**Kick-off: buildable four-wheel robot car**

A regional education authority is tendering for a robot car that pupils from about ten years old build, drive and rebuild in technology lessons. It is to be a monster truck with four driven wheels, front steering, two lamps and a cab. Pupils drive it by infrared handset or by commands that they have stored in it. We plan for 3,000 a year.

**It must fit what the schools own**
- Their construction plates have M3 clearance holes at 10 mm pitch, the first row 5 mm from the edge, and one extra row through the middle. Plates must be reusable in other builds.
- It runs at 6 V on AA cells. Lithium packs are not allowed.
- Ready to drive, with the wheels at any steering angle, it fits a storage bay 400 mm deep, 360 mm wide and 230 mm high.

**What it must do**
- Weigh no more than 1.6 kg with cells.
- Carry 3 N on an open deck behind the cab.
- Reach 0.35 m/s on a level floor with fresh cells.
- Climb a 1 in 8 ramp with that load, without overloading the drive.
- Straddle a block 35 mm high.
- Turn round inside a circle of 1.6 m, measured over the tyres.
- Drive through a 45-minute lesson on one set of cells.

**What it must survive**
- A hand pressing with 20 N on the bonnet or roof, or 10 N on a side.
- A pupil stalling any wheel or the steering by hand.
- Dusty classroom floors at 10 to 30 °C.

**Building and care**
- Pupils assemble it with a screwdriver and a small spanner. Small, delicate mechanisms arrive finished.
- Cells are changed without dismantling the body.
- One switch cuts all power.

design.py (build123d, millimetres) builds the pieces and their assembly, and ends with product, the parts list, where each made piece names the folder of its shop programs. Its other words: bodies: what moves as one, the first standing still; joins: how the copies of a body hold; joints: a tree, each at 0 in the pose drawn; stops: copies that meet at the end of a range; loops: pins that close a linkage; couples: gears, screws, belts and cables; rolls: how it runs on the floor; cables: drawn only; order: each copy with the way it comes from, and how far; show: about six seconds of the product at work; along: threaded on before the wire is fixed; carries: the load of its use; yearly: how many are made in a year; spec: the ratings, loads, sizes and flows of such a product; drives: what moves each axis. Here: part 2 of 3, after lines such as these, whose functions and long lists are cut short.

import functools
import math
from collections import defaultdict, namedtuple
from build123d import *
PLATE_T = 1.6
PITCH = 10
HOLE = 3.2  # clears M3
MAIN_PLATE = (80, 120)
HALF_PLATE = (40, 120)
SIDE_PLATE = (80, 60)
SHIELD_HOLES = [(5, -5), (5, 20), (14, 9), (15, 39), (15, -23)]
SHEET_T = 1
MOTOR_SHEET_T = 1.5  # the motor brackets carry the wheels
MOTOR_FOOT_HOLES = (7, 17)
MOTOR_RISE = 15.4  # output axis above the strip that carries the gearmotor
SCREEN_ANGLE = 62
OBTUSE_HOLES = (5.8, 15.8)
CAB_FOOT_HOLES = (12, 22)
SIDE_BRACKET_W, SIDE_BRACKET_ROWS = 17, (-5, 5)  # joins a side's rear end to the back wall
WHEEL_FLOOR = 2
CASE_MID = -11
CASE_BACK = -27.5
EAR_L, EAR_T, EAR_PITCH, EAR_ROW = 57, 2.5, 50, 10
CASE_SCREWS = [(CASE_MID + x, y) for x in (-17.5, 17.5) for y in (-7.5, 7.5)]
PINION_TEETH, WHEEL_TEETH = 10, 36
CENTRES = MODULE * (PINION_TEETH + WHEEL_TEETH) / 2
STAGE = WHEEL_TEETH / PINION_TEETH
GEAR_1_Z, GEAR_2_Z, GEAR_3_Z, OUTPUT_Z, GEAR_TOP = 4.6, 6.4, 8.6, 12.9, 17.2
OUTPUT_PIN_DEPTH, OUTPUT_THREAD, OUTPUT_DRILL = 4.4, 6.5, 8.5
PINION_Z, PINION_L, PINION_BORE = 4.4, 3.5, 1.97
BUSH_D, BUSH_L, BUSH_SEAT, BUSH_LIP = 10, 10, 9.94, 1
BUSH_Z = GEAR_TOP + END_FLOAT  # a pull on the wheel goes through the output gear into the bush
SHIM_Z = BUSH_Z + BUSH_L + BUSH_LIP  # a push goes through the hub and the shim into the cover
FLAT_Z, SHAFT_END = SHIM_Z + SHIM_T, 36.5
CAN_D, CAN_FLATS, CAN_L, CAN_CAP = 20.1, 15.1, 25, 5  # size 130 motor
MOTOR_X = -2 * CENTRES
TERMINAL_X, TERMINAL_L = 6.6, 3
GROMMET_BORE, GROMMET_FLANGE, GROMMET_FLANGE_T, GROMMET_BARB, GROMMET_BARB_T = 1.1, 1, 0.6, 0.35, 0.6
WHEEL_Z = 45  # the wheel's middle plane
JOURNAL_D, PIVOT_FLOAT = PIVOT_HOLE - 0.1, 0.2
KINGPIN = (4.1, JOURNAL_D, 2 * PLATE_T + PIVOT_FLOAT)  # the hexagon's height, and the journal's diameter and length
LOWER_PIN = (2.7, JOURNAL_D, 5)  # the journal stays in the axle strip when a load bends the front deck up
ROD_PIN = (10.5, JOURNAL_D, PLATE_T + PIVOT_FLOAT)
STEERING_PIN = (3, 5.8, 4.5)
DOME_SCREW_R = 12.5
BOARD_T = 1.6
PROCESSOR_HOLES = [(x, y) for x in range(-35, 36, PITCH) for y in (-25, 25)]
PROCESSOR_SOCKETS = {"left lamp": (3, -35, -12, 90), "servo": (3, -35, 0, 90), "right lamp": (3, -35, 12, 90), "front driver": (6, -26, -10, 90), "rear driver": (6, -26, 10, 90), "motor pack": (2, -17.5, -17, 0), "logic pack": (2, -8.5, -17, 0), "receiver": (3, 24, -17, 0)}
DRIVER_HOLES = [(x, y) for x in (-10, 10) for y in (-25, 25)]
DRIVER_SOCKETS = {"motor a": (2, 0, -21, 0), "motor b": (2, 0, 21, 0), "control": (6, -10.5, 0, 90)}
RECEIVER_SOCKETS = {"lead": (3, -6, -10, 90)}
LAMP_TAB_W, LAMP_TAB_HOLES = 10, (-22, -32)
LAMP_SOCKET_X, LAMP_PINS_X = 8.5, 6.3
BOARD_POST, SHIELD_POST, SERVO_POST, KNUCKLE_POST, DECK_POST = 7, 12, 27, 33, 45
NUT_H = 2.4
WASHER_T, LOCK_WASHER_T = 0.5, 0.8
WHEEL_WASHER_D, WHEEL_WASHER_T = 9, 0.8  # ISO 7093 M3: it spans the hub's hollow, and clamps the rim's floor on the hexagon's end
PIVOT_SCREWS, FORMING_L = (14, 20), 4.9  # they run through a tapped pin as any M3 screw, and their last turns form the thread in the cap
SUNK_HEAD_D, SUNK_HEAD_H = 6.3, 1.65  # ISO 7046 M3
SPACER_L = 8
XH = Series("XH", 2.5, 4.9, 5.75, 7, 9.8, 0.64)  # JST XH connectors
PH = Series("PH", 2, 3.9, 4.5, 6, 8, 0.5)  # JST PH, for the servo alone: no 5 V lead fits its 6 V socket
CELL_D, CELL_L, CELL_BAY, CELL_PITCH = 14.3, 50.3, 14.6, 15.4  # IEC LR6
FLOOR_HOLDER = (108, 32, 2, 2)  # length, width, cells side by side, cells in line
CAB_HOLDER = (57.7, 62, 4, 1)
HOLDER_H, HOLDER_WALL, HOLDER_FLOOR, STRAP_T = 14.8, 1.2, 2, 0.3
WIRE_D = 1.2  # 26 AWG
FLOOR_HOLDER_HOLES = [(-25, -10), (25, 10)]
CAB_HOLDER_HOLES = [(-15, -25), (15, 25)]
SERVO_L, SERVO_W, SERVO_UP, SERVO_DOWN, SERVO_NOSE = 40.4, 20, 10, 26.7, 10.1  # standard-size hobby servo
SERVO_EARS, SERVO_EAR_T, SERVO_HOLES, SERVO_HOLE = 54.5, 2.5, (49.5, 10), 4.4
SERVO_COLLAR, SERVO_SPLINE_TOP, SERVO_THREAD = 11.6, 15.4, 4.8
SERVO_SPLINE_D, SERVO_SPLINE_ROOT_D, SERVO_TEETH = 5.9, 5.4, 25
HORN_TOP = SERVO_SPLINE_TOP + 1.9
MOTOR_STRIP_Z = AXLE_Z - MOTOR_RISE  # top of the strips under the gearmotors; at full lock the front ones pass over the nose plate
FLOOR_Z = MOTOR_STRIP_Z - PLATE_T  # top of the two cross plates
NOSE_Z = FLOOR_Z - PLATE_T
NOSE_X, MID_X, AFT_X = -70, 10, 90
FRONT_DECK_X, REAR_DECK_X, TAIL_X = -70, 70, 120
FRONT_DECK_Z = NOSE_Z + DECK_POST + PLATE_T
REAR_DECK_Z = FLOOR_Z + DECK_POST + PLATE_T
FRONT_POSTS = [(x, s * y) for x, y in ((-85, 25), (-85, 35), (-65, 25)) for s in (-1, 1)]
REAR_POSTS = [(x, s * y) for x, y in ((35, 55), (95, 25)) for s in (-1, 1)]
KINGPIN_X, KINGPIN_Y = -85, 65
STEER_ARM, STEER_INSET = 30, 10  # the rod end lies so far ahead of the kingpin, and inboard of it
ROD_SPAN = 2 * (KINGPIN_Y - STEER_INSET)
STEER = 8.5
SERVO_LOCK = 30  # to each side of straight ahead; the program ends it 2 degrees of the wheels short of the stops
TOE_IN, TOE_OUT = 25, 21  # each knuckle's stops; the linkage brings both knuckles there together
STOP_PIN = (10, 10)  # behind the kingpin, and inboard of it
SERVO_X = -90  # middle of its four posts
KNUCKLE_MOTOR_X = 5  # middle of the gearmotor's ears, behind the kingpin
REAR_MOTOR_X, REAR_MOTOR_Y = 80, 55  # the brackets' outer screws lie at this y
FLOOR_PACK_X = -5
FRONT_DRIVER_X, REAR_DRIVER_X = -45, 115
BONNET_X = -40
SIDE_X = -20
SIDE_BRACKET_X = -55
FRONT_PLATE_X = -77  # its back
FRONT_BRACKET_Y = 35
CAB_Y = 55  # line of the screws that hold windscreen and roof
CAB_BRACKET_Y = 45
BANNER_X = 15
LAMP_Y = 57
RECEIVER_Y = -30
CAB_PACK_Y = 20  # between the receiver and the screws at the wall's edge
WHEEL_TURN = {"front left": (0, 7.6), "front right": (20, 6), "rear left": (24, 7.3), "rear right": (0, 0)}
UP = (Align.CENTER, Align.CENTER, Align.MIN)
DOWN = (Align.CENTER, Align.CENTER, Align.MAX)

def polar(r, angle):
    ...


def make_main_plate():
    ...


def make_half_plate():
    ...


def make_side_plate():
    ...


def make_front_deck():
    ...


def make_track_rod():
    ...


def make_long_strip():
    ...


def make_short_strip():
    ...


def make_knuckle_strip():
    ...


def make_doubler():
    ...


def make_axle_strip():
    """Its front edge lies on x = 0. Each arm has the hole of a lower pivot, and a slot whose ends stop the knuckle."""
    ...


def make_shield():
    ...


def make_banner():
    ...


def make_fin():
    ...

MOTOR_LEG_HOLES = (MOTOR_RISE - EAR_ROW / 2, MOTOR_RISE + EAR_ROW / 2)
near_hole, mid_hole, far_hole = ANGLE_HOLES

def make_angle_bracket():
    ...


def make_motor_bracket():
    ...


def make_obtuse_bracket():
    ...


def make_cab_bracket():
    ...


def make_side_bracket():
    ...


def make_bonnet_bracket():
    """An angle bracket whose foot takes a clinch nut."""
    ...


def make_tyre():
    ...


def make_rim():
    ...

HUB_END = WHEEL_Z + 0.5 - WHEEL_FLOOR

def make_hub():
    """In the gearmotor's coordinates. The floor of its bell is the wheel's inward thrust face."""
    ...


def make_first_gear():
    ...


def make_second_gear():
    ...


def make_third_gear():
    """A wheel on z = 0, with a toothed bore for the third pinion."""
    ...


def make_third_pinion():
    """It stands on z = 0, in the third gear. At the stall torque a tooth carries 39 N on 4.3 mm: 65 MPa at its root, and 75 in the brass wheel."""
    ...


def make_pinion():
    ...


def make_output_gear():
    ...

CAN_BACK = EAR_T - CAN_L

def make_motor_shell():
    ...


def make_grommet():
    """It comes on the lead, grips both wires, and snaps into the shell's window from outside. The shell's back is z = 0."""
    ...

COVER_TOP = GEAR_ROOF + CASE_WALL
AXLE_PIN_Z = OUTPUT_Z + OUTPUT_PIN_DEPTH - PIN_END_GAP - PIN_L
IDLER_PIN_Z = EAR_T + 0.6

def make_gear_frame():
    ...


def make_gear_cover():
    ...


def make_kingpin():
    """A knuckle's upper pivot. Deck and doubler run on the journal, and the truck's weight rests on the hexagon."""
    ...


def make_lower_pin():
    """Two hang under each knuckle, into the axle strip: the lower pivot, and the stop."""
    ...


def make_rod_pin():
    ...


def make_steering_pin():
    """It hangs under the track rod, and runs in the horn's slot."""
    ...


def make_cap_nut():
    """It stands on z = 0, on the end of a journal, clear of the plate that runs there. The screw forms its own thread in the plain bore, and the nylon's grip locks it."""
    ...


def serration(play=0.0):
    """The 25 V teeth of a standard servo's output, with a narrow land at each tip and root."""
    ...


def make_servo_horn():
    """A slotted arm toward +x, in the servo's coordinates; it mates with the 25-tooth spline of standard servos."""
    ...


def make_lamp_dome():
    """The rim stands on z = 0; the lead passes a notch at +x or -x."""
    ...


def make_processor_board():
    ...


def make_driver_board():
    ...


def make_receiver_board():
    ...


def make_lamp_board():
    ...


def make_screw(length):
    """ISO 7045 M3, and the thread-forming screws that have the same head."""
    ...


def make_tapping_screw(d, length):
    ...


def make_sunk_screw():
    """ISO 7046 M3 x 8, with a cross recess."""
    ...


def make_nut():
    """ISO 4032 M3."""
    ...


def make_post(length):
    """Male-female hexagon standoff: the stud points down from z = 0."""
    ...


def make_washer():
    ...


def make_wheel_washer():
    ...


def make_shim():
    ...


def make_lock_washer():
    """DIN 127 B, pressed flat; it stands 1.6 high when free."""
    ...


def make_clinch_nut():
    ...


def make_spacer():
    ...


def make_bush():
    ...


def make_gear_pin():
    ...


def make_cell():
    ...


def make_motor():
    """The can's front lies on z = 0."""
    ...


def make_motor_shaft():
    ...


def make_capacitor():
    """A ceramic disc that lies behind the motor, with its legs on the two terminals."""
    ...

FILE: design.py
def make_servo():
    """The output is the z axis, and the ears lie on z = 0."""
    mid = SERVO_NOSE - SERVO_L / 2
    with BuildPart() as case:
        with BuildSketch(Plane.XY.offset(-SERVO_DOWN)):
            with Locations((mid, 0)):
                RectangleRounded(SERVO_L, SERVO_W, 1)
        extrude(amount=SERVO_UP + SERVO_DOWN)
        with BuildSketch(Plane.XY.offset(5), Plane.XY.offset(-17.5)):  # seams between lid, middle and floor
            with Locations((mid, 0)):
                Rectangle(SERVO_L + 1, SERVO_W + 1)
                Rectangle(SERVO_L - 0.5, SERVO_W - 0.5, mode=Mode.SUBTRACT)
        extrude(amount=0.25, mode=Mode.SUBTRACT)
        with BuildSketch():
            with Locations((mid, 0)):
                RectangleRounded(SERVO_EARS, SERVO_W, 1.6)
                with GridLocations(*SERVO_HOLES, 2, 2):
                    Circle(SERVO_HOLE / 2, mode=Mode.SUBTRACT)
        extrude(amount=SERVO_EAR_T)
        Cylinder(6.5, SERVO_COLLAR, align=UP)
        with Locations((-8, 0)):
            Cylinder(5, SERVO_COLLAR, align=UP)
        with Locations((0, 0, SERVO_COLLAR)):
            Cylinder(SERVO_SPLINE_D / 2 + 0.2, 2, align=DOWN, mode=Mode.SUBTRACT)
        with Locations((SERVO_NOSE, 0, 4 - SERVO_DOWN)):  # where the lead comes out
            Box(3, 4.5, 4.5, mode=Mode.SUBTRACT)
    return case.part


def make_servo_output():
    with BuildPart() as output:
        with BuildSketch(Plane.XY.offset(SERVO_COLLAR)):
            add(serration())
        extrude(amount=SERVO_SPLINE_TOP - SERVO_COLLAR)
        with Locations((0, 0, SERVO_COLLAR)):
            Cylinder(SERVO_SPLINE_D / 2 + 0.15, 2, align=DOWN)
        with Locations((0, 0, SERVO_SPLINE_TOP)):
            Cylinder(1.5, SERVO_THREAD, align=DOWN, mode=Mode.SUBTRACT)
    return output.part


def cell_rows(holder):
    """Each row of a holder: its y, and the way that its cells' plus poles point along x."""
    return [((k - (holder[2] - 1) / 2) * CELL_PITCH, 1 if k % 2 else -1) for k in range(holder[2])]


CELL_Z = HOLDER_FLOOR + CELL_D / 2
SUNK_Z = HOLDER_FLOOR - 0.1  # the screws' heads lie below the cells
PLUS_CONTACT = HOLDER_WALL + 1
RETURN_Z = HOLDER_FLOOR + 1.4  # the strap that brings the minus pole across to the leads


def holder_terminals(holder):
    """Where the minus and the plus lead are riveted."""
    return [(holder[0] / 2 - HOLDER_WALL, cell_rows(holder)[-1][0], z) for z in (RETURN_Z, CELL_Z)]


def make_holder(holder, holes):
    length, width = holder[:2]
    with BuildPart() as tray:
        with BuildSketch():
            RectangleRounded(length, width + 0.4, 1)
        extrude(amount=HOLDER_H)
        with Locations(*[(x, y, HOLDER_FLOOR) for x, y in holes]):
            Cylinder(SUNK_HEAD_D / 2 + 0.1, HOLDER_H, align=UP, mode=Mode.SUBTRACT)
            Cone(1.5, SUNK_HEAD_D / 2 + 0.1, SUNK_HEAD_H + 0.1, align=DOWN, mode=Mode.SUBTRACT)
            Cylinder(HOLE / 2, HOLDER_FLOOR, align=DOWN, mode=Mode.SUBTRACT)
        with Locations(*[(0, y, HOLDER_FLOOR + CELL_BAY / 2) for y, _ in cell_rows(holder)]):
            Cylinder(CELL_BAY / 2, length - 2 * HOLDER_WALL, rotation=(0, 90, 0), mode=Mode.SUBTRACT)
        with BuildSketch(Plane.YZ):  # the cells snap in past lips
            with Locations(*[(y, CELL_Z + 2) for y, _ in cell_rows(holder)]):
                Polygon((-CELL_D / 2 + 0.4, 0), (CELL_D / 2 - 0.4, 0), (CELL_BAY / 2, HOLDER_H - CELL_Z), (-CELL_BAY / 2, HOLDER_H - CELL_Z), align=None)
        extrude(amount=length / 2 - HOLDER_WALL, both=True, mode=Mode.SUBTRACT)
        with Locations((0, 0, CELL_Z - 1)):  # room for fingers
            Box(0.7 * length, 2 * width, HOLDER_H, align=UP, mode=Mode.SUBTRACT)
        with Locations(*[(s * (length / 2 - HOLDER_WALL - 0.5), 0, HOLDER_FLOOR) for s in (-1, 1)]):  # room for the straps
            Box(1, width - CELL_PITCH + 2, HOLDER_H, align=UP, mode=Mode.SUBTRACT)
        with Locations(*holder_terminals(holder)):
            Cylinder(WIRE_D / 2 + 0.3, 3 * HOLDER_WALL, rotation=(0, 90, 0), mode=Mode.SUBTRACT)
    return tray.part


def make_contacts(holder):
    """A stud for each row's plus pole, a conical spring for its minus pole, and straps that put the rows in series."""
    end = holder[0] / 2 - HOLDER_WALL
    spring = holder[0] - PLUS_CONTACT - holder[3] * CELL_L - HOLDER_WALL
    with BuildPart() as contacts:
        for y, way in cell_rows(holder):
            with Locations(Location((way * end, y, CELL_Z), (0, -90 * way, 0))):
                Cone(4, 2, PLUS_CONTACT - HOLDER_WALL, align=UP)
            with Locations(Location((-way * end, y, CELL_Z), (0, 90 * way, 0))):
                Cone(4.5, 2.5, spring, align=UP)
                Cone(3.9, 1.9, spring, align=UP, mode=Mode.SUBTRACT)
                Cylinder(4.2, STRAP_T, align=UP)
        with Locations(*[(way * (end - STRAP_T / 2), y + CELL_PITCH / 2, CELL_Z) for y, way in cell_rows(holder)[:-1]]):
            Box(STRAP_T, CELL_PITCH, 4)
        first = cell_rows(holder)[0][0]
        with BuildSketch(Plane.YZ.offset(end)):
            Polygon((first - 1, CELL_Z), (first - 1, RETURN_Z - 0.8), (1 - first, RETURN_Z - 0.8), (1 - first, RETURN_Z + 0.8), (first + 1, RETURN_Z + 0.8), (first + 1, CELL_Z), align=None)
        extrude(amount=STRAP_T, dir=(-1, 0, 0))
    return contacts.part


def socket_length(poles, series):
    return series.pitch * (poles - 1) + series.ends


def plug_body(poles, series):
    """What a socket takes in: the housing, and two ribs that key it."""
    with BuildSketch() as body:
        Rectangle(socket_length(poles, series) - 1.6, series.width - 1.6)
        with Locations(*[(s * (socket_length(poles, series) / 2 - 2), -series.width / 2 + 0.5) for s in (-1, 1)]):
            Rectangle(0.9, 1)
    return body.sketch


def make_socket(poles, series=XH):
    with BuildPart() as socket:
        Box(socket_length(poles, series), series.width, series.height, align=UP)
        with BuildSketch(Plane.XY.offset(2)):
            add(plug_body(poles, series))
        extrude(amount=series.height, mode=Mode.SUBTRACT)
        with Locations((0, 0, 2)):
            with GridLocations(series.pitch, 1, poles, 1):
                Box(series.pin, series.pin, series.height - 3, align=UP)
    return socket.part


def make_plug(poles, series=XH):
    cavity = series.pitch - 0.7
    with BuildPart() as plug:
        with BuildSketch(Plane.XY.offset(2)):
            add(plug_body(poles, series))
        extrude(amount=series.mated - 2)
        with Locations((0, 0, series.mated)):
            Box(socket_length(poles, series), series.width - 1, 1, align=DOWN)
            with GridLocations(series.pitch, 1, poles, 1):
                Box(cavity, cavity, 3, align=DOWN, mode=Mode.SUBTRACT)
                Box(series.pin, series.pin, series.mated, align=DOWN, mode=Mode.SUBTRACT)
    return plug.part


# ======== Where every copy lies, and the step that puts it there

X, Y, Z = Vector(1, 0, 0), Vector(0, 1, 0), Vector(0, 0, 1)
SIDES = {"left": -1, "right": 1}
PLACES = defaultdict(list)
BODIES = defaultdict(list, chassis=[])
JOINS, JOINTS, STOPS, COUPLES, DRIVES, WHEELS = [], [], [], [], [], []
PLUGS, MOTORS = {}, {}


def at(origin, x=X, z=Z):
    return Location(Plane(Vector(origin), x_dir=x, z_dir=z))


def spot(frame, point):
    return (frame * Pos(point)).position


def way(frame, direction):
    return spot(frame, direction) - frame.position


def listed(vector):
    return [round(v, 4) for v in vector]


def put(piece, place, body="chassis"):
    PLACES[piece].append(place)
    BODIES[body].append(name := f"{piece}-{len(PLACES[piece])}")
    return name


def step(copies, side=None, travel=15):
    return {"put": [copies] if isinstance(copies, str) else copies, **({} if side is None else {"from": listed(side), "travel": travel})}


def group(name, steps, side, travel):
    return [{"group": name, "steps": steps}, step("@" + name, side, travel)]


def on_faces(piece, frame, points, out, body, travel=10):
    """One step: a copy on each of these points of a frame, with its z axis along out, from where it comes."""
    across = Y if abs(Vector(out).X) > 0.5 else X
    return step([put(piece, frame * at(p, across, out), body) for p in points], way(frame, out), travel)


def screws(frame, heads, out, length=6, body="chassis"):
    return on_faces(f"Screw M3x{length}", frame, heads, out, body, length + 1)


def nuts(frame, faces, out, grip, body="chassis"):
    return on_faces("Nut", frame, [Vector(p) - Vector(out) * grip for p in faces], -Vector(out), body, 5)


def bolts(frame, heads, out, grip, body="chassis"):
    """Screws whose heads bear on these points, and their nuts beyond the grip."""
    length = min(n for n in (6, 8, 16) if n >= grip + NUT_H + 0.3)
    return [screws(frame, heads, out, length, body), nuts(frame, heads, out, grip, body)]


def posts(frame, feet, out, length, grip=PLATE_T, body="chassis"):
    """Posts that stand on these points, and the nuts on their studs."""
    return [on_faces(f"Post {length}", frame, feet, out, body), nuts(frame, feet, out, grip, body)]


def hinge(name, on, moves, frame, **more):
    JOINTS.append({"name": name, "type": "hinge", "on": on, "moves": moves, "at": listed(frame.position), "axis": listed(way(frame, Z)), **more})


def meshed(angle, toward):
    """The turn of a pinion that lies in the direction toward from a wheel, and meshes with it."""
    return toward + 180 + (180 - WHEEL_TEETH * (angle - toward)) / PINION_TEETH


def gearmotor(wheel, frame, body):
    """The steps that build one gearmotor aside."""
    MOTORS[wheel] = (body, frame)
    out = way(frame, Z)
    turn = WHEEL_TURN[wheel][0]
    third = meshed(turn, 180)
    second = meshed(third, 0)
    first = meshed(second, 180)
    can = frame * Pos(MOTOR_X, 0, EAR_T)
    rotor = can * Rot(0, 0, meshed(first, 180))
    axles = {"third gear": frame * Pos(-CENTRES, 0, GEAR_3_Z) * Rot(0, 0, third), "second gear": frame * Pos(0, 0, GEAR_2_Z) * Rot(0, 0, second), "first gear": frame * Pos(-CENTRES, 0, GEAR_1_Z) * Rot(0, 0, first), "rotor": rotor}
    motor, shaft = put("Motor", can, body), put("Motor shaft", rotor, f"{wheel} rotor")
    pinion = put("Pinion", rotor * Pos(0, 0, PINION_Z - EAR_T), f"{wheel} rotor")
    capacitor = put("Capacitor", can * Pos(0, 0, -CAN_L - 1.2), body)
    plate, cover, bush = put("Gear frame", frame, body), put("Gear cover", frame, body), put("Bush", frame * Pos(0, 0, BUSH_Z), body)
    pins = [put("Gear pin", frame * Pos(x, 0, z), body) for x, z in ((0, AXLE_PIN_Z), (-CENTRES, IDLER_PIN_Z))]
    shell, grommet = put("Motor shell", frame, body), put("Grommet", frame * Pos(MOTOR_X, 0, CASE_BACK), body)
    wheels = [put("Output gear", frame * Rot(0, 0, turn), f"{wheel} wheel"), *[put(g.capitalize(), axles[g], f"{wheel} {g}") for g in list(axles)[:3]]]
    pinions = [put("Third pinion", axles["third gear"], f"{wheel} third gear"), *wheels[2:], pinion]
    JOINS.extend([[pinion, shaft, "press"], [pinions[0], wheels[1], "press"], [capacitor, motor, "solder"], [bush, cover, "press"], [grommet, shell, "snap"], [pins[1], cover, "press"], *[[pin, plate, "press"] for pin in pins]])
    hinge(f"{wheel} wheel", body, f"{wheel} wheel", frame * Pos(0, 0, BUSH_Z + BUSH_L / 2))
    for k, (name, drive) in enumerate(zip(axles, ["wheel", *axles])):
        hinge(f"{wheel} {name}", body, f"{wheel} {name}", axles[name])
        COUPLES.append({"follows": f"{wheel} {name}", "drive": f"{wheel} {drive}", "ratio": -STAGE, "between": [pinions[k], wheels[k]]})
    # Through fuses and driver, fresh cells give the motor 11,000 rpm, or 0.73 A and 2.5 mN m when stalled; it is rated 0.7 mN m. Four stages of 3.6, each 90% efficient.
    DRIVES.append({"joint": f"{wheel} wheel", "by": [motor, shaft], "rated": 0.077, "peak": 0.28, "speed": 390, "brake": False})
    return [
        step(shell),
        *group(f"{wheel} motor", [step([motor, shaft]), step(pinion, out), step(capacitor, -out)], out, 32),
        *group(f"{wheel} gear frame", [step(plate), step(pins, out)], out, 20),
        step(wheels[3], out, 20), step(wheels[2], out, 20),
        *group(f"{wheel} third gear", [step(wheels[1]), step(pinions[0], out)], out, 20),
        step(wheels[0], out, 20),
        *group(f"{wheel} gear cover", [step(cover), step(bush, -out, 20)], out, 30),
        on_faces("Case screw", frame, [(x, y, COVER_TOP) for x, y in CASE_SCREWS], Z, body, 24),
        step(grommet, -out, 5),  # once the lead is soldered to the terminals, through the window
    ]


def motor_on_brackets(wheel, frame, side, toward, body, feet, grip):
    """A gearmotor beside a plate. The frame's origin lies on the plate, between the brackets' outer screws; feet: the brackets' holes that are bolted."""
    face = side * MOTOR_FOOT_HOLES[0]
    ends = (-EAR_PITCH / 2, EAR_PITCH / 2)
    motor = frame * at((-toward * CASE_MID, face, MOTOR_RISE), toward * X, side * Y)
    return [
        *group(f"{wheel} gearmotor", [
            *gearmotor(wheel, motor, body),
            step([put("Motor bracket", frame * at((x, face, 0), -side * Y), body) for x in ends], way(frame, -side * Y), 35),
            *bolts(frame, [(x, face - side * MOTOR_SHEET_T, z) for x in ends for z in MOTOR_LEG_HOLES], -side * Y, EAR_T + MOTOR_SHEET_T, body),
        ], Z, 35),
        *bolts(frame, [(x, face - side * y, MOTOR_SHEET_T) for x in ends for y in feet], Z, MOTOR_SHEET_T + grip, body),
    ]


def road_wheel(wheel):
    frame, body = MOTORS[wheel][1], f"{wheel} wheel"
    out = way(frame, Z)
    turn, tread = WHEEL_TURN[wheel]
    rim, tyre = put("Rim", frame * Pos(0, 0, WHEEL_Z) * Rot(0, 0, turn), body), put("Tyre", frame * Pos(0, 0, WHEEL_Z) * Rot(0, 0, tread), body)
    JOINS.append([tyre, rim, "glue"])
    WHEELS.append([body, tyre])
    return [
        step(put("Shim", frame * Pos(0, 0, SHIM_Z), MOTORS[wheel][0]), out),
        step(put("Hub", frame * Rot(0, 0, turn), body), out),
        *group(body, [step(rim), step(tyre, out, 60)], out, 40),
        on_faces("Wheel washer", frame, [(0, 0, HUB_END + WHEEL_FLOOR)], Z, body),
        on_faces("Lock washer", frame, [(0, 0, HUB_END + WHEEL_FLOOR + WHEEL_WASHER_T)], Z, body),
        screws(frame, [(0, 0, HUB_END + WHEEL_FLOOR + WHEEL_WASHER_T + LOCK_WASHER_T)], Z, 16, body),
    ]


def connector(key, poles):
    """The series of a board's socket, and the pieces that are its socket and its plug."""
    return (PH, "Servo socket", "Servo plug") if key == "servo" else (XH, f"Socket {poles}", f"Plug {poles}")


def board(piece, name, frame, sockets):
    """The steps that build a board aside with its sockets; the plugs follow later."""
    copy = put(piece, frame)
    held = []
    for key, (poles, x, y, turn) in sockets.items():
        place = frame * Pos(x, y, BOARD_T) * Rot(0, 0, turn)
        series, socket, plug = connector(key, poles)
        held.append(put(socket, place))
        PLUGS[name, key] = (put(plug, place), place, poles, series)
        JOINS.extend([[held[-1], copy, "solder"], [PLUGS[name, key][0], held[-1], "press"]])  # every plug is held by its contacts and a friction catch
    return [step(copy), step(held, way(frame, Z))]


def plug_in(name):
    plugs = [plug for key, plug in PLUGS.items() if key[0] == name]
    return step([plug[0] for plug in plugs], way(plugs[0][1], Z), 7)


def board_on_posts(piece, name, frame, sockets, holes, grip=PLATE_T):
    """The frame's origin lies on the plate that carries the board."""
    return [
        *posts(frame, [(x, y, 0) for x, y in holes], Z, BOARD_POST, grip),
        *group(name, board(piece, name, frame * Pos(0, 0, BOARD_POST), sockets), Z, 20),
        screws(frame, [(x, y, BOARD_POST + BOARD_T) for x, y in holes], Z),
        plug_in(name),
    ]


def pack(name, frame, holder, holes, grips):
    """The steps that screw a holder down through so much plate at each hole, and fill it."""
    tray, contacts = put(f"{name} holder", frame), put(f"{name} contacts", frame)
    cells = [put("Cell", frame * at((pole * (holder[0] / 2 - PLUS_CONTACT - (k + 1) * CELL_L), y, CELL_Z), Y, pole * X)) for y, pole in cell_rows(holder) for k in range(holder[3])]
    JOINS.extend([cell, tray, "snap"] for cell in cells)
    return [
        step([tray, contacts], way(frame, Z), 20),
        on_faces("Sunk screw", frame, [(x, y, SUNK_Z) for x, y in holes], Z, "chassis", 22),
        *[nuts(frame, [(x, y, 0)], Z, grip) for (x, y), grip in zip(holes, grips)],
        *[step(cell, way(frame, Z), 18) for cell in cells],
    ]


WORLD = Location()

# ---- Floor: nose plate, two cross plates and two stiffeners
FLOOR_PACK = at((FLOOR_PACK_X, 0, FLOOR_Z), -Y)
lap_x = MID_X - MAIN_PLATE[0] / 2 + PITCH / 2
seam_x = (MID_X + AFT_X) / 2
ORDER = [
    step(put("Main plate", at((MID_X, 0, NOSE_Z)))),
    step(put("Main plate", at((AFT_X, 0, NOSE_Z))), Z),
    step([put("Long strip", at((seam_x, s * 25, NOSE_Z - PLATE_T))) for s in SIDES.values()], -Z),
    *bolts(WORLD, [(seam_x + x, s * 25, FLOOR_Z) for x in (-25, -5, 5, 25) for s in SIDES.values()], Z, 2 * PLATE_T),
    step(put("Main plate", at((NOSE_X, 0, NOSE_Z - PLATE_T), Y)), -Z),
    *bolts(WORLD, [(lap_x, s * y, FLOOR_Z) for s in SIDES.values() for y in (15, 35)], Z, 2 * PLATE_T),
]

# ---- Rear gearmotors, the floor pack and the two driver boards
for side, s in SIDES.items():
    ORDER.append(step(put("Short strip", at((REAR_MOTOR_X, s * (REAR_MOTOR_Y - PITCH / 2), FLOOR_Z))), Z))
    ORDER += motor_on_brackets(f"rear {side}", at((REAR_MOTOR_X, s * REAR_MOTOR_Y, MOTOR_STRIP_Z)), s, 1, "chassis", MOTOR_FOOT_HOLES, 2 * PLATE_T)
ORDER += pack("Floor", FLOOR_PACK, FLOOR_HOLDER, FLOOR_HOLDER_HOLES, (2 * PLATE_T, PLATE_T))
ORDER += board_on_posts("Driver board", "rear driver", at((REAR_DRIVER_X, 0, FLOOR_Z)), DRIVER_SOCKETS, DRIVER_HOLES)
ORDER += board_on_posts("Driver board", "front driver", at((FRONT_DRIVER_X, 0, NOSE_Z), -X), DRIVER_SOCKETS, DRIVER_HOLES)

# ---- Steering linkage: the right knuckle, the track rod and the horn follow from the left knuckle's angle


def knuckle_frame(s, angle):
    return Pos(KINGPIN_X, s * KINGPIN_Y, 0) * Rot(0, 0, angle)


def rod_end(s, angle):
    return spot(knuckle_frame(s, angle), (-STEER_ARM, -s * STEER_INSET, 0))


def right_turn(left):
    right = left
    for _ in range(20):
        right += math.degrees(((rod_end(1, right) - rod_end(-1, left)).length - ROD_SPAN) / STEER_ARM)
    return right


def rod_end_turn(left):
    """The track rod's angle to the left knuckle."""
    return Y.get_signed_angle(rod_end(1, right_turn(left)) - rod_end(-1, left), Z) - left


right_steer = right_turn(STEER)
KNUCKLE_TURN = {"left": STEER, "right": right_steer}
UPPER_STRIP_Z = MOTOR_STRIP_Z + MOTOR_SHEET_T + KNUCKLE_POST + PLATE_T
ROD_Z = UPPER_STRIP_Z + ROD_PIN[0]
rod_left, rod_right = rod_end(-1, STEER), rod_end(1, right_steer)
ROD = at((rod_left + rod_right) / 2 + Z * ROD_Z, (rod_right - rod_left).cross(Z)) * Pos(-PITCH / 2, 0, 0)
SERVO = at((SERVO_X - SERVO_L / 2 + SERVO_NOSE, 0, NOSE_Z + SERVO_POST + WASHER_T), -X)
reach = ROD.position - SERVO.position
HORN_TURN = math.degrees(math.atan2(-reach.Y, -reach.X))
HORN = SERVO * Rot(0, 0, HORN_TURN)

servo_feet = [(SERVO_X + x, y, NOSE_Z) for x in (-25, 25) for y in (-5, 5)]
servo, servo_output, horn = put("Servo", SERVO), put("Servo output", HORN, "horn"), put("Servo horn", HORN, "horn")
axle_strip = put("Axle strip", at((KINGPIN_X - PITCH / 2, 0, NOSE_Z - 2 * PLATE_T)))
ORDER += [
    step(axle_strip, -Z),  # the studs of eight posts hold it
    *posts(WORLD, servo_feet[2:], Z, SERVO_POST, 2 * PLATE_T),
    *posts(WORLD, servo_feet[:2], Z, SERVO_POST),
    on_faces("Washer", WORLD, [(x, y, SERVO.position.Z - WASHER_T) for x, y, _ in servo_feet], Z, "chassis"),
    step([servo, servo_output], Z, 35),
    on_faces("Washer", WORLD, [(x, y, SERVO.position.Z + SERVO_EAR_T) for x, y, _ in servo_feet], Z, "chassis"),
    screws(WORLD, [(x, y, SERVO.position.Z + SERVO_EAR_T + WASHER_T) for x, y, _ in servo_feet], Z, 8),
    step(horn, Z, 8),
    screws(HORN, [(0, 0, HORN_TOP)], Z, 6, "horn"),
    *posts(WORLD, [(x, y, NOSE_Z) for x, y in FRONT_POSTS], Z, DECK_POST, 2 * PLATE_T),
    *posts(WORLD, [(x, y, FLOOR_Z) for x, y in REAR_POSTS], Z, DECK_POST),
]
hinge("steering", "chassis", "horn", SERVO * Pos(0, 0, SERVO_COLLAR), range=[-SERVO_LOCK - round(HORN_TURN), SERVO_LOCK - round(HORN_TURN)])
# The servo gives 1 N m at 6 V. Stalled beside the running motors, it gets 4.2 V from fresh cells, and its fuse holds the current of 0.2 N m.
DRIVES.append({"joint": "steering", "by": [servo, servo_output], "rated": 0.2, "peak": 0.7, "speed": 350, "brake": False})

# ---- The two knuckles turn between the axle strip and the front deck, on pivots 47 apart
deck_under = FRONT_DECK_Z - PLATE_T
upper_under = UPPER_STRIP_Z - PLATE_T
for side, s in SIDES.items():
    frame, body = knuckle_frame(s, KNUCKLE_TURN[side]), f"{side} knuckle"
    middle, inner = -s * PITCH / 2, -s * STEER_INSET
    corners = [KNUCKLE_MOTOR_X - EAR_PITCH / 2, KNUCKLE_MOTOR_X + EAR_PITCH / 2]
    hanging = [(0, 0), (STOP_PIN[0], -s * STOP_PIN[1])]
    lower_pins = on_faces("Lower pin", frame, [(x, y, FLOOR_Z) for x, y in hanging], -Z, body)
    ORDER += group(body, [
        step(put("Knuckle strip", frame * Pos(KNUCKLE_MOTOR_X, middle, FLOOR_Z), body)),
        lower_pins,
        screws(frame, [(x, y, MOTOR_STRIP_Z) for x, y in hanging], Z, 6, body),
        *motor_on_brackets(f"front {side}", frame * Pos(KNUCKLE_MOTOR_X, 0, MOTOR_STRIP_Z), s, -1, body, MOTOR_FOOT_HOLES[:1], PLATE_T),
        *posts(frame, [(x, inner, MOTOR_STRIP_Z + MOTOR_SHEET_T) for x in corners], Z, KNUCKLE_POST, MOTOR_SHEET_T + PLATE_T, body),
        *group(f"{side} steering arm", [
            step(put("Long strip", frame * Pos(KNUCKLE_MOTOR_X, middle, upper_under), body)),
            on_faces("Kingpin", frame, [(0, 0, UPPER_STRIP_Z)], Z, body),
            on_faces(f"Pivot screw M3x{PIVOT_SCREWS[0]}", frame, [(0, 0, upper_under)], -Z, body, 22),
            on_faces("Rod pin", frame, [(-STEER_ARM, inner, UPPER_STRIP_Z)], Z, body),
            on_faces("Lock washer", frame, [(-STEER_ARM, inner, upper_under)], -Z, body),
            on_faces(f"Pivot screw M3x{PIVOT_SCREWS[1]}", frame, [(-STEER_ARM, inner, upper_under - LOCK_WASHER_T)], -Z, body, 22),
        ], Z, 15),
        screws(frame, [(x, inner, UPPER_STRIP_Z) for x in corners], Z, 6, body),
    ], Z, 60)
    locks = sorted(round(lock - KNUCKLE_TURN[side], 1) for lock in (s * TOE_IN, -s * TOE_OUT))
    hinge(f"{side} kingpin", "chassis", body, frame * Pos(0, 0, deck_under), range=locks)
    STOPS += [{"joint": f"{side} kingpin", "at": lock, "between": [lower_pins["put"][1], axle_strip]} for lock in locks]

ORDER += group("front deck", [
    step(put("Front deck", at((FRONT_DECK_X, 0, deck_under)))),
    step([put("Doubler", at((FRONT_DECK_X, s * (KINGPIN_Y - PITCH / 2), deck_under - PLATE_T * (1 + s) / 2), X, s * Z)) for s in SIDES.values()], -Z),
    *bolts(WORLD, [(KINGPIN_X + 2 * PITCH, s * y, FRONT_DECK_Z) for s in SIDES.values() for y in (KINGPIN_Y, KINGPIN_Y - PITCH)], Z, 2 * PLATE_T),
], Z, 20)
ORDER.append(screws(WORLD, [(x, y, FRONT_DECK_Z) for x, y in FRONT_POSTS], Z))
for side, s in SIDES.items():
    ORDER.append(on_faces("Cap nut", knuckle_frame(s, KNUCKLE_TURN[side]), [(0, 0, FRONT_DECK_Z + PIVOT_FLOAT)], Z, f"{side} knuckle"))

ORDER += group("track rod", [
    step(put("Track rod", ROD, "track rod")),
    on_faces("Steering pin", ROD, [(0, 0, 0)], -Z, "track rod"),
    on_faces(f"Pivot screw M3x{PIVOT_SCREWS[0]}", ROD, [(0, 0, -STEERING_PIN[0] - STEERING_PIN[2])], -Z, "track rod", 22),
    on_faces("Cap nut", ROD, [(0, 0, PLATE_T)], Z, "track rod"),
], Z, 15)
for side, s in SIDES.items():
    ORDER.append(on_faces("Cap nut", ROD, [(PITCH / 2, s * ROD_SPAN / 2, ROD_PIN[2])], Z, f"{side} knuckle"))
hinge("left rod end", "left knuckle", "track rod", Pos(rod_left + Z * (ROD_Z + PLATE_T / 2)), range=[round(rod_end_turn(lock) - rod_end_turn(STEER), 1) for lock in (TOE_OUT, -TOE_IN)])
LOOPS = [
    {"between": ["track rod", "right knuckle"], "at": listed(rod_right + Z * (ROD_Z + PLATE_T / 2)), "axis": [0, 0, 1]},
    {"between": ["horn", "track rod"], "type": "slot", "at": listed((ROD.position.X, ROD.position.Y, SERVO.position.Z + HORN_TOP - 1)), "axis": [0, 0, 1], "along": listed(way(HORN, X))},
]

# ---- Rear deck, tail and processor board
PROCESSOR = at((REAR_DECK_X, 0, REAR_DECK_Z))
tail_row = TAIL_X - HALF_PLATE[0] / 2 + PITCH / 2
corner_x, corner_y = PROCESSOR_HOLES[-1]
ORDER += group("rear deck", [
    step(put("Main plate", PROCESSOR * Pos(0, 0, -PLATE_T))),
    step(put("Half plate", at((TAIL_X, 0, REAR_DECK_Z - 2 * PLATE_T))), -Z),
    *bolts(WORLD, [(tail_row, s * CAB_Y, REAR_DECK_Z) for s in SIDES.values()], Z, 2 * PLATE_T),
    *posts(PROCESSOR, [(-corner_x, s * corner_y, 0) for s in SIDES.values()], Z, BOARD_POST),
    *posts(PROCESSOR, [(corner_x, s * corner_y, 0) for s in SIDES.values()], Z, BOARD_POST, 2 * PLATE_T),
], Z, 20)
ORDER += [
    screws(WORLD, [(x, y, REAR_DECK_Z) for x, y in REAR_POSTS], Z),
    *group("processor", board("Processor board", "processor", PROCESSOR * Pos(0, 0, BOARD_POST), PROCESSOR_SOCKETS), Z, 20),
    screws(PROCESSOR, [(a * corner_x, b * corner_y, BOARD_POST + BOARD_T) for a in (-1, 1) for b in (-1, 1)], Z),
    plug_in("processor"),
]

# ---- Body: heights follow from the brackets' holes
GRIP = PLATE_T + SHEET_T
BODY_Z = FRONT_DECK_Z + near_hole + SIDE_PLATE[1] / 2 - PITCH / 2  # middle of the side and front plates
BONNET_UNDER = 2 * BODY_Z - FRONT_DECK_Z
BONNET_Z = BONNET_UNDER + PLATE_T
SIDE_Y = CAB_Y + near_hole
TRIM_Z = BODY_Z + PITCH / 2  # the lamps' axis, and the banners' lowest holes
SIDE_SCREW_Z = TRIM_Z + PITCH
bonnet_row = BONNET_X + MAIN_PLATE[0] / 2 - PITCH / 2
SLOPE = Vector(*polar(1, SCREEN_ANGLE)[:1], 0, polar(1, SCREEN_ANGLE)[1])
SCREEN_OUT = Vector(-SLOPE.Z, 0, SLOPE.X)
screen_row = HALF_PLATE[0] / 2 - PITCH / 2
screen_foot = Vector(bonnet_row + OBTUSE_HOLES[0], 0, BONNET_UNDER - SHEET_T)
SCREEN = at(screen_foot + SLOPE * (OBTUSE_HOLES[1] + screen_row) + SCREEN_OUT * SHEET_T, SLOPE, SCREEN_OUT)
brow = spot(SCREEN, (screen_row + OBTUSE_HOLES[0], 0, 0))
ROOF = at(brow + X * (OBTUSE_HOLES[0] + screen_row))
WALL_X = ROOF.position.X + screen_row + near_hole
wall_row = MAIN_PLATE[0] / 2 - PITCH / 2
WALL = at((WALL_X, 0, brow.Z - near_hole - wall_row), -Z, X)  # its x points down, and its z rearward
CAB_PACK = WALL * at((-PITCH, CAB_PACK_Y, PLATE_T), Y)  # on the outer face, with its cells lying across
RECEIVER = WALL * at((-PITCH, RECEIVER_Y, PLATE_T + SPACER_L), Y)
FRONT_FACE = FRONT_PLATE_X - PLATE_T
both = list(SIDES.values())


def lamp(side, s):
    frame = at((FRONT_PLATE_X + BOARD_POST + BOARD_T, s * LAMP_Y, TRIM_Z), s * Y, -X)
    place = frame * at((LAMP_SOCKET_X, 0, BOARD_T + XH.width / 2), Y, X)
    copy, socket = put("Lamp board", frame), put("Lamp socket", place)
    PLUGS[f"{side} lamp", "lead"] = (put("Plug 3", place), place, 3, XH)
    JOINS.extend([[socket, copy, "solder"], [PLUGS[f"{side} lamp", "lead"][0], socket, "press"]])  # contacts and a friction catch hold the plug
    tab = [(x, 0, BOARD_T) for x in LAMP_TAB_HOLES]
    return [
        *group(f"{side} lamp", [
            step(copy), step(socket, -X), step(put("Lamp dome", frame * Pos(0, 0, BOARD_T)), -X),
            on_faces("Lamp screw", frame, [(0, y, 0) for y in (-DOME_SCREW_R, DOME_SCREW_R)], -Z, "chassis", 18),
            *posts(frame, tab, Z, BOARD_POST), plug_in(f"{side} lamp"),
        ], s * Y, 40),
        screws(frame, [(x, y, z + BOARD_POST + PLATE_T) for x, y, z in tab], Z),
    ]


def body_side(side, s):
    """A side plate with its strip, banner and fin, built aside. It comes off with two screws, both in clinch nuts, and opens the cab to the processor's plugs."""
    outer = SIDE_Y + PLATE_T
    upright = lambda x, y, z: at((x, s * y + PLATE_T * (1 + s) / 2, z), X, -Y)  # a plate whose inner face lies at y
    heads = lambda spots: [(BANNER_X + x, s * (outer + PLATE_T), TRIM_Z + z) for x, z in spots]
    return [
        *group(f"{side} side", [
            step(put("Side plate", upright(SIDE_X, SIDE_Y, BODY_Z))),
            step(put("Short strip", upright(BANNER_X + 15, outer, TRIM_Z - 15)), s * Y),
            step(put("Banner", upright(BANNER_X, outer, TRIM_Z)), s * Y),
            step(put("Fin", upright(BANNER_X, SIDE_Y, TRIM_Z)), -s * Y),
            *bolts(WORLD, heads([(-10, -10), (-10, -20), (0, 0), (30, 20)]), s * Y, 2 * PLATE_T),
        ], s * Y, 20),
        screws(WORLD, [(SIDE_BRACKET_X, s * outer, BONNET_UNDER - far_hole), (WALL_X - mid_hole, s * (outer + PLATE_T), SIDE_SCREW_Z)], s * Y),
    ]


def clinched(piece, frame, hole, side):
    """The steps that press a nut into a bracket's foot, and bring the bracket from a side."""
    strip, nut = put(piece, frame), put("Clinch nut", frame * Pos(hole, 0, SHEET_T))
    JOINS.append([nut, strip, "press"])  # clinched: the sheet flows into a groove round the shank
    return group(f"{strip} with its nut", [step(strip), step(nut, way(frame, Z), 5)], side, 15)


def side_bracket(s):
    return [
        *clinched("Side bracket", at((WALL_X, s * SIDE_Y, SIDE_SCREW_Z), -X, -s * Y), mid_hole, -X),
        *bolts(WORLD, [(WALL_X + PLATE_T, s * CAB_Y, SIDE_SCREW_Z + row) for row in SIDE_BRACKET_ROWS], X, GRIP),
    ]


def bonnet_bracket(s):
    return clinched("Bonnet bracket", at((SIDE_BRACKET_X, s * SIDE_Y, BONNET_UNDER), -Z, -s * Y), far_hole, -Z)


def front_brackets(z, up):
    """The pair of brackets behind the front plate that stands on the deck (up 1), or carries the bonnet (up -1)."""
    return [
        step([put("Angle bracket", at((FRONT_PLATE_X, s * FRONT_BRACKET_Y, z), X, up * Z)) for s in both], X),
        *bolts(WORLD, [(FRONT_FACE, s * FRONT_BRACKET_Y, z + up * h) for s in both for h in (near_hole, far_hole)], -X, GRIP),
    ]


shield_feet = [(FRONT_FACE, s * SHIELD_HOLES[0][0], BODY_Z + SHIELD_HOLES[0][1]) for s in both]
receiver_holes = [(15, 25), (-15, -25)]
front = [
    step(put("Side plate", at((FRONT_PLATE_X, 0, BODY_Z), Y, -X))),
    *front_brackets(FRONT_DECK_Z, 1),
    *posts(WORLD, shield_feet, -X, SHIELD_POST),
]

back_wall = [
    step(put("Main plate", WALL)),
    step([put("Cab bracket", at((WALL_X, s * CAB_BRACKET_Y, REAR_DECK_Z), -X)) for s in both], -X),
    *bolts(WALL, [(wall_row - k * PITCH, s * CAB_BRACKET_Y, PLATE_T) for s in both for k in (0, 1)], Z, GRIP),
    step([put("Angle bracket", at((WALL_X, s * CAB_Y, brow.Z), -X, -Z)) for s in both], -X),
    *bolts(WALL, [(PITCH - wall_row, s * CAB_Y, PLATE_T) for s in both], Z, GRIP),
    *bolts(WALL, [(-wall_row, s * CAB_Y, -SHEET_T) for s in both], -Z, GRIP),
    *side_bracket(-1), *side_bracket(1),
    screws(RECEIVER, [(x, y, -SPACER_L - PLATE_T) for x, y in receiver_holes], -Z, 16),
    on_faces("Spacer", RECEIVER, [(x, y, -SPACER_L) for x, y in receiver_holes], Z, "chassis", 16),
    *group("receiver", board("Receiver board", "receiver", RECEIVER, RECEIVER_SOCKETS), X, 10),
    nuts(RECEIVER, [(x, y, 0) for x, y in receiver_holes], -Z, BOARD_T),
    plug_in("receiver"),
    *pack("Cab", CAB_PACK, CAB_HOLDER, CAB_HOLDER_HOLES, (PLATE_T, PLATE_T)),
]
bonnet = [
    step(put("Main plate", at((BONNET_X, 0, BONNET_UNDER)))),
    *bonnet_bracket(-1), *bonnet_bracket(1),
    step([put("Obtuse bracket", at(screen_foot + Y * s * CAB_Y, -X)) for s in both], -Z + X),
    *bolts(WORLD, [(SIDE_BRACKET_X, s * (SIDE_Y - h), BONNET_Z) for s in both for h in (near_hole, far_hole)] + [(screen_foot.X - h, s * CAB_Y, BONNET_Z) for s in both for h in OBTUSE_HOLES], Z, GRIP),
    step(put("Half plate", SCREEN), SCREEN_OUT),
    step([put("Obtuse bracket", at(brow + Y * s * CAB_Y, X, -Z)) for s in both], -SCREEN_OUT),
    *bolts(SCREEN, [(x, s * CAB_Y, PLATE_T) for s in both for x in (-screen_row, screen_row - PITCH, screen_row)], Z, GRIP),
    step(put("Half plate", ROOF), Z),
    *bolts(ROOF, [(-screen_row, s * CAB_Y, PLATE_T) for s in both], Z, GRIP),
]
ORDER += [
    *group("front", front, Z, 30),
    *bolts(WORLD, [(FRONT_PLATE_X + mid_hole, s * FRONT_BRACKET_Y, FRONT_DECK_Z + SHEET_T) for s in both], Z, GRIP),
    *front_brackets(BONNET_UNDER, -1),
    *lamp("left", -1), *lamp("right", 1),
    *group("back wall", back_wall, Z, 30),
    *bolts(WORLD, [(round(WALL_X - h), s * CAB_BRACKET_Y, REAR_DECK_Z + SHEET_T) for s in both for h in CAB_FOOT_HOLES], Z, GRIP),
    *group("bonnet and cab", bonnet, Z, 50),
    *bolts(WORLD, [(FRONT_PLATE_X + mid_hole, s * FRONT_BRACKET_Y, BONNET_Z) for s in both], Z, GRIP),
    *[part for s in both for part in bolts(ROOF, [(screen_row, s * CAB_Y, PLATE_T)], Z, GRIP)],  # one by one: each nut comes in from its own side, clear of the cab pack's screw
    *body_side("left", -1), *body_side("right", 1),
    step(put("Shield", at((FRONT_FACE - SHIELD_POST, 0, BODY_Z), -Y, -X)), Z, 90),
    screws(WORLD, [(x - SHIELD_POST - PLATE_T, y, z) for x, y, z in shield_feet], -X),
]
for wheel in WHEEL_TURN:
    ORDER += road_wheel(wheel)

# ---- Leads
CABLES = []


def at_plug(owner, socket):
    _, place, poles, series = PLUGS[owner, socket]
    return "chassis", [spot(place, ((k - (poles - 1) / 2) * series.pitch, 0, series.mated - 3)) for k in range(poles)], way(place, Z), 3


def at_motor(wheel):
    body, frame = MOTORS[wheel]
    return body, [spot(frame, (MOTOR_X - s * TERMINAL_X, 0, CAN_BACK - TERMINAL_L)) for s in both], way(frame, -Z), CAN_BACK - TERMINAL_L - CASE_BACK + GROMMET_FLANGE_T


def at_pack(frame, holder):
    return "chassis", [spot(frame, p) for p in holder_terminals(holder)], way(frame, X), HOLDER_WALL


def lead(colours, start, points, end, carried=0):
    """Wires side by side through points; a fourth number spreads them. An end is (body, terminals, the way out, the straight length there).
    Every lead is wired pin 1 to pin 1, and twists along its way to suit. The first points, as many as carried, move with the start's body."""
    (body, heads, out, head_run), (_, tails, back, tail_run) = start, end
    line = [(heads[0] + heads[-1]) / 2 + out * head_run, *[Vector(*p[:3]) for p in points], (tails[0] + tails[-1]) / 2 + back * tail_run]
    chords = [b - a for a, b in zip(line, line[1:])]
    arc = lambda tangent, chord: chord * (2 * tangent.dot(chord) / chord.dot(chord)) - tangent
    tangents = [out, arc(out, chords[0]), *[(a / a.dot(a) + b / b.dot(b)).normalized() for a, b in zip(chords[1:], chords[2:-1])], arc(-back, chords[-1]), -back]
    across = [(heads[-1] - heads[0]).normalized()]
    for a, b in zip(tangents, tangents[1:]):
        across.append((across[-1] - (a + b) * (across[-1].dot(b) / (1 + a.dot(b)))).normalized())
    twist = across[-1].get_signed_angle(tails[-1] - tails[0], -back)
    for k, colour in enumerate(colours):
        through = [(body, heads[k], out), (body, heads[k] + out * head_run, out)]
        for i, point in enumerate(points, 1):
            side = across[i].rotate(Axis((0, 0, 0), tangents[i]), twist * (i - 1) / len(points))
            spread = point[3] if len(point) > 3 else WIRE_D + 0.05
            through.append((body if i <= carried else "chassis", line[i] + side * (k - (len(colours) - 1) / 2) * spread, tangents[i]))
        through += [("chassis", tails[k] + back * tail_run, -back), ("chassis", tails[k], -back)]
        CABLES.append({"d": WIRE_D, "finish": f"{colour} plastic", "through": [[on, listed(p), listed(t)] for on, p, t in through]})


POWER, SIGNAL = ("#141414", "#c81e28"), ("#4a2418", "#d8401e", "#f0c020")
CONTROL = ("#c81e28", "#141414", "#f0c020", "#e07818", "#4a2418", "#8a8a8a")
TERMINALS = 2 * TERMINAL_X
KNUCKLE_WAY = [(12, 26, 67, TERMINALS), (11, 25, 75.5, 12.5), (13.5, 16.5, 80, 18), (28.5, 19.5, 78.5, 2)]  # back over the gearmotor, clear of the deck's posts at full lock
LAMP_START = {"left": [(-68, 82, 129.5), (-55, 80.5, 127)], "right": [(-66.5, 82, 127.5), (-53, 78, 123), (-38, 73, 115)]}
LAMP_WAY = [(-22, 77, 104), (5, 72, 95), (20, 68.5, 96.5), (27, 60, 101.5), (32, 42, 114), (34.5, 19, 120, 1.8)]
for side, s in SIDES.items():
    frame = knuckle_frame(s, KNUCKLE_TURN[side])
    rise = [(*spot(frame, (x, -s * y, z)), spread) for x, y, z, spread in KNUCKLE_WAY]
    lead(POWER, at_motor(f"front {side}"), [*rise, (-37, s * 41.5, 75.5, 2), (-34, s * 28, 81.5, 2), (-41, s * 22, 70.5, 2)], at_plug("front driver", "motor b" if s < 0 else "motor a"), len(rise))
    lead(POWER, at_motor(f"rear {side}"), [(72.5, s * 28, 66, 12), (79, s * 19, 72, 4), (92, s * 16, 77), (108, s * 18.5, 74, 2)], at_plug("rear driver", "motor a" if s < 0 else "motor b"))
    lead(SIGNAL, at_plug(f"{side} lamp", "lead"), [(x, s * y, *rest) for x, y, *rest in LAMP_START[side] + LAMP_WAY], at_plug("processor", f"{side} lamp"))
servo_lead = ("chassis", [spot(SERVO, (SERVO_NOSE - 1.5, 0, 4 - SERVO_DOWN + k * (WIRE_D + 0.05))) for k in (-1, 0, 1)], -X, 7)
lead(SIGNAL, servo_lead, [(-122.5, 7, 49.7), (-114, 14.5, 50), (-95, 15, 52), (-74, 15, 60), (-55, 13, 78), (-20, 8, 85), (8, 1, 92), (17, 0, 108), (27.5, 0, 119, 1.8)], at_plug("processor", "servo"))
lead(SIGNAL, at_plug("receiver", "lead"), [(96, -37.5, 153), (99.5, -40, 141), (110, -46, 124.5), (124.5, -50, 115), (136, -52.5, 103), (129, -54, 95.5), (113, -49, 99), (98, -40, 108), (94, -24.5, 120, 1.8)], at_plug("processor", "receiver"))
lead(CONTROL, at_plug("processor", "front driver"), [(36, -10, 125, 1.8), (21, -10, 122), (14, -10, 104), (6, -8, 83), (-10, -3, 76), (-26, 0, 73, 1.8)], at_plug("front driver", "control"))
lead(CONTROL, at_plug("processor", "rear driver"), [(36, 10, 125, 1.8), (22, 10, 122), (18, 10, 104), (28, 9, 84), (60, 4, 77), (96, 0, 74, 1.8)], at_plug("rear driver", "control"))
lead(POWER, at_pack(FLOOR_PACK, FLOOR_HOLDER), [(0.5, -62, 59, 4), (-3, -55, 70, 2), (-16, -43, 79), (-34, -39, 90), (-44, -50, 91), (-37.5, -61.5, 90.5), (-20, -63.5, 87), (3, -65, 78), (24, -66, 78), (38, -65.5, 88), (42, -58, 101), (48, -42, 113), (52, -24, 119.5, 2)], at_plug("processor", "motor pack"))
lead(POWER, at_pack(CAB_PACK, CAB_HOLDER), [(75.6, 55, 185.7, 4), (76, 55.5, 160, 2), (76, 54, 135), (76, 43, 117), (74, 24, 112), (62.5, -11, 118, 2)], at_plug("processor", "logic pack"))  # down beside the pack, and in under the back wall


def copies(piece, shape):
    return [place * shape for place in PLACES[piece]]


if __name__ == "__main__":
    assembly = Compound(children=[
        *copies("Main plate", make_main_plate()),  # Main plate
        *copies("Half plate", make_half_plate()),  # Half plate
        *copies("Side plate", make_side_plate()),  # Side plate
        *copies("Front deck", make_front_deck()),  # Front deck
        *copies("Track rod", make_track_rod()),  # Track rod
        *copies("Long strip", make_long_strip()),  # Long strip
        *copies("Short strip", make_short_strip()),  # Short strip
        *copies("Knuckle strip", make_knuckle_strip()),  # Knuckle strip
        *copies("Doubler", make_doubler()),  # Doubler
        *copies("Axle strip", make_axle_strip()),  # Axle strip
        *copies("Shield", make_shield()),  # Shield
        *copies("Banner", make_banner()),  # Banner
        *copies("Fin", make_fin()),  # Fin
        *copies("Angle bracket", make_angle_bracket()),  # Angle bracket
        *copies("Obtuse bracket", make_obtuse_bracket()),  # Obtuse bracket
        *copies("Motor bracket", make_motor_bracket()),  # Motor bracket
        *copies("Cab bracket", make_cab_bracket()),  # Cab bracket
        *copies("Side bracket", make_side_bracket()),  # Side bracket
        *copies("Bonnet bracket", make_bonnet_bracket()),  # Bonnet bracket
        *copies("Tyre", make_tyre()),  # Tyre
        *copies("Rim", make_rim()),  # Rim
        *copies("Hub", make_hub()),  # Hub
        *copies("Motor shell", make_motor_shell()),  # Motor shell
        *copies("Gear frame", make_gear_frame()),  # Gear frame
        *copies("Gear cover", make_gear_cover()),  # Gear cover
        *copies("Grommet", make_grommet()),  # Grommet
        *copies("Pinion", make_pinion()),  # Pinion
        *copies("First gear", make_first_gear()),  # First gear
        *copies("Second gear", make_second_gear()),  # Second gear
        *copies("Third gear", make_third_gear()),  # Third gear
        *copies("Third pinion", make_third_pinion()),  # Third pinion
        *copies("Output gear", make_output_gear()),  # Output gear
        *copies("Kingpin", make_kingpin()),  # Kingpin
        *copies("Lower pin", make_lower_pin()),  # Lower pin
        *copies("Rod pin", make_rod_pin()),  # Rod pin
        *copies("Steering pin", make_steering_pin()),  # Steering pin
        *copies("Cap nut", make_cap_nut()),  # Cap nut
        *copies("Servo horn", make_servo_horn()),  # Servo horn
        *copies("Lamp dome", make_lamp_dome()),  # Lamp dome
        *copies("Processor board", make_processor_board()),  # Processor board
        *copies("Driver board", make_driver_board()),  # Driver board
        *copies("Receiver board", make_receiver_board()),  # Receiver board
        *copies("Lamp board", make_lamp_board()),  # Lamp board
        *copies("Motor", make_motor()),  # Motor
        *copies("Motor shaft", make_motor_shaft()),  # Motor shaft
        *copies("Capacitor", make_capacitor()),  # Capacitor
        *copies("Bush", make_bush()),  # Bush
        *copies("Gear pin", make_gear_pin()),  # Gear pin
        *copies("Servo", make_servo()),  # Servo
        *copies("Servo output", make_servo_output()),  # Servo output
        *copies("Cell", make_cell()),  # Cell
        *copies("Nut", make_nut()),  # Nut
        *copies("Washer", make_washer()),  # Washer
        *copies("Wheel washer", make_wheel_washer()),  # Wheel washer
        *copies("Shim", make_shim()),  # Shim
        *copies("Lock washer", make_lock_washer()),  # Lock washer
        *copies("Clinch nut", make_clinch_nut()),  # Clinch nut
        *copies("Spacer", make_spacer()),  # Spacer
        *copies("Floor holder", make_holder(FLOOR_HOLDER, FLOOR_HOLDER_HOLES)),  # Floor holder
        *copies("Floor contacts", make_contacts(FLOOR_HOLDER)),  # Floor contacts
        *copies("Cab holder", make_holder(CAB_HOLDER, CAB_HOLDER_HOLES)),  # Cab holder
        *copies("Cab contacts", make_contacts(CAB_HOLDER)),  # Cab contacts
        *copies("Lamp socket", make_socket(3)),  # Lamp socket
        *copies("Socket 2", make_socket(2)),  # Socket 2
        *copies("Socket 3", make_socket(3)),  # Socket 3
        *copies("Socket 6", make_socket(6)),  # Socket 6
        *copies("Servo socket", make_socket(3, PH)),  # Servo socket
        *copies("Servo plug", make_plug(3, PH)),  # Servo plug
        *copies("Plug 2", make_plug(2)),  # Plug 2
        *copies("Plug 3", make_plug(3)),  # Plug 3
        *copies("Plug 6", make_plug(6)),  # Plug 6
        *copies("Post 7", make_post(BOARD_POST)),  # Post 7
        *copies("Post 12", make_post(SHIELD_POST)),  # Post 12
        *copies("Post 27", make_post(SERVO_POST)),  # Post 27
        *copies("Post 33", make_post(KNUCKLE_POST)),  # Post 33
        *copies("Post 45", make_post(DECK_POST)),  # Post 45
        *copies("Screw M3x6", make_screw(6)),  # Screw M3x6
        *copies("Screw M3x8", make_screw(8)),  # Screw M3x8
        *copies("Screw M3x16", make_screw(16)),  # Screw M3x16
        *copies("Pivot screw M3x14", make_screw(PIVOT_SCREWS[0])),  # Pivot screw M3x14
        *copies("Pivot screw M3x20", make_screw(PIVOT_SCREWS[1])),  # Pivot screw M3x20
        *copies("Sunk screw", make_sunk_screw()),  # Sunk screw
        *copies("Case screw", make_tapping_screw(2.2, 22)),  # Case screw
        *copies("Lamp screw", make_tapping_screw(2.9, 16)),  # Lamp screw
    ])


def made(folder, material, finish, **more):
    return {"folder": folder, "material": material, "finish": finish, **more}


def bought(name, material, finish, grams, **more):
    return {"bought": name, "material": material, "finish": finish, "grams": grams, **more}


def m3(male, start, end, forming=False):
    return {"male": male, "d": 3, "pitch": -0.5 if forming else 0.5, "from": [0, 0, start], "to": [0, 0, end]}


LAMINATE = "phenolic laminate"
MOTOR_NAME = "small brushed DC motor 130, 6 V, 12500 rpm"
SERVO_NAME = "hobby servo standard 55 g, metal gears, 1 N m"

product = {
    "name": "Robot kit monster truck, four-wheel drive with front steering",
    "yearly": 3000,
    "pieces": {
        **{name: made(name.lower().replace(" ", "_"), "FR4", "#1c1c1c plastic") for name in ("Main plate", "Half plate", "Side plate", "Front deck", "Track rod", "Long strip", "Short strip", "Knuckle strip", "Doubler", "Axle strip")},
        **{name: made(name.lower(), LAMINATE, "#f0efe8 paint") for name in ("Shield", "Banner", "Fin")},
        **{name: made(name.lower().replace(" ", "_"), "steel DC01", "nickel") for name in ("Angle bracket", "Obtuse bracket", "Cab bracket", "Side bracket", "Bonnet bracket")},
        "Motor bracket": made("motor_bracket", "steel S420MC", "nickel"),  # a hand at a corner of the bonnet puts up to 327 MPa in it
        **{name: made(name.lower().replace(" ", "_"), "ABS", "black plastic") for name in ("Motor shell", "Gear frame", "Gear cover")},
        **{name: made(name.lower().replace(" ", "_"), "FR4", "black plastic") for name in ("Processor board", "Driver board", "Receiver board", "Lamp board")},
        "Tyre": made("tyre", "rubber NR", "#2a2a2a rubber"),
        "Rim": made("rim", "ABS", "#d0100e plastic"),
        "Hub": made("hub", "acetal (POM)", "white plastic"),
        "Grommet": made("grommet", "TPE", "black rubber"),
        "Servo horn": made("servo_horn", "acetal (POM)", "black plastic"),
        "Pinion": made("pinion", "acetal (POM)", "white plastic"),
        "First gear": made("first_gear", "PA6", "white plastic"),
        "Second gear": made("second_gear", "acetal (POM)", "white plastic"),
        "Third gear": made("third_gear", "PA6", "white plastic"),
        "Third pinion": made("third_pinion", "phosphor bronze", "bronze"),
        "Output gear": made("output_gear", "brass C360", "brass", threads=[m3(False, SHAFT_END, SHAFT_END - OUTPUT_THREAD)]),
        **{name: made(name.lower().replace(" ", "_"), "brass C360", "nickel", threads=[m3(False, 0, height + journal)])
           for name, (height, _, journal) in {"Kingpin": KINGPIN, "Lower pin": LOWER_PIN, "Rod pin": ROD_PIN, "Steering pin": STEERING_PIN}.items()},
        "Cap nut": made("cap_nut", "PA6", "#2a62c8 plastic"),
        "Lamp dome": made("lamp_dome", "PC", "#f4f2f2 plastic"),
        **{f"Screw M3x{n}": {"bought": f"ISO7045 M3x{n}", "material": "steel", "finish": "nickel"} for n in (6, 8, 16)},
        **{f"Pivot screw M3x{n}": bought(f"thread-forming screw M3 x {n}, pan head, cross recess, DIN 7500 C", "steel", "nickel", round(0.4 + 0.045 * n, 1), threads=[m3(True, 0, FORMING_L - n), m3(True, FORMING_L - n, -n, forming=True)]) for n in PIVOT_SCREWS},
        "Nut": {"bought": "ISO4032 M3", "material": "steel", "finish": "nickel"},
        "Sunk screw": bought("countersunk screw M3 x 8, cross recess, ISO 7046-1", "steel", "nickel", 0.5, threads=[m3(True, -SUNK_HEAD_H, -8)]),
        "Clinch nut": {"bought": "CLINCH M3", "material": "steel", "finish": "zinc steel"},
        "Washer": {"bought": "ISO7089 M3", "material": "steel", "finish": "nickel"},
        "Wheel washer": bought("large or penny washer ISO7093 M3, 9 x 0.8, zinc steel", "zinc steel", "zinc steel", 0.35),
        "Shim": bought("shim ring 6 x 12 x 0.5, steel, DIN 988", "steel strip, cold rolled", "steel", 0.33),
        "Lock washer": bought("spring lock washer M3, DIN 127 B, 3.1 x 6.2 x 0.8", "zinc steel", "zinc steel", 0.1),
        "Case screw": {"bought": "TAPPING 2.2x22"},
        "Lamp screw": {"bought": "TAPPING 2.9x16"},
        "Gear pin": bought("hardened dowel pin 1.5 m6 x 18, steel, DIN 6325", "hardened steel, 60 HRC", "ground steel", 0.25),
        "Cell": {"bought": "CELL AA", "material": "steel", "finish": "#173a73 paint", "grams": 23},
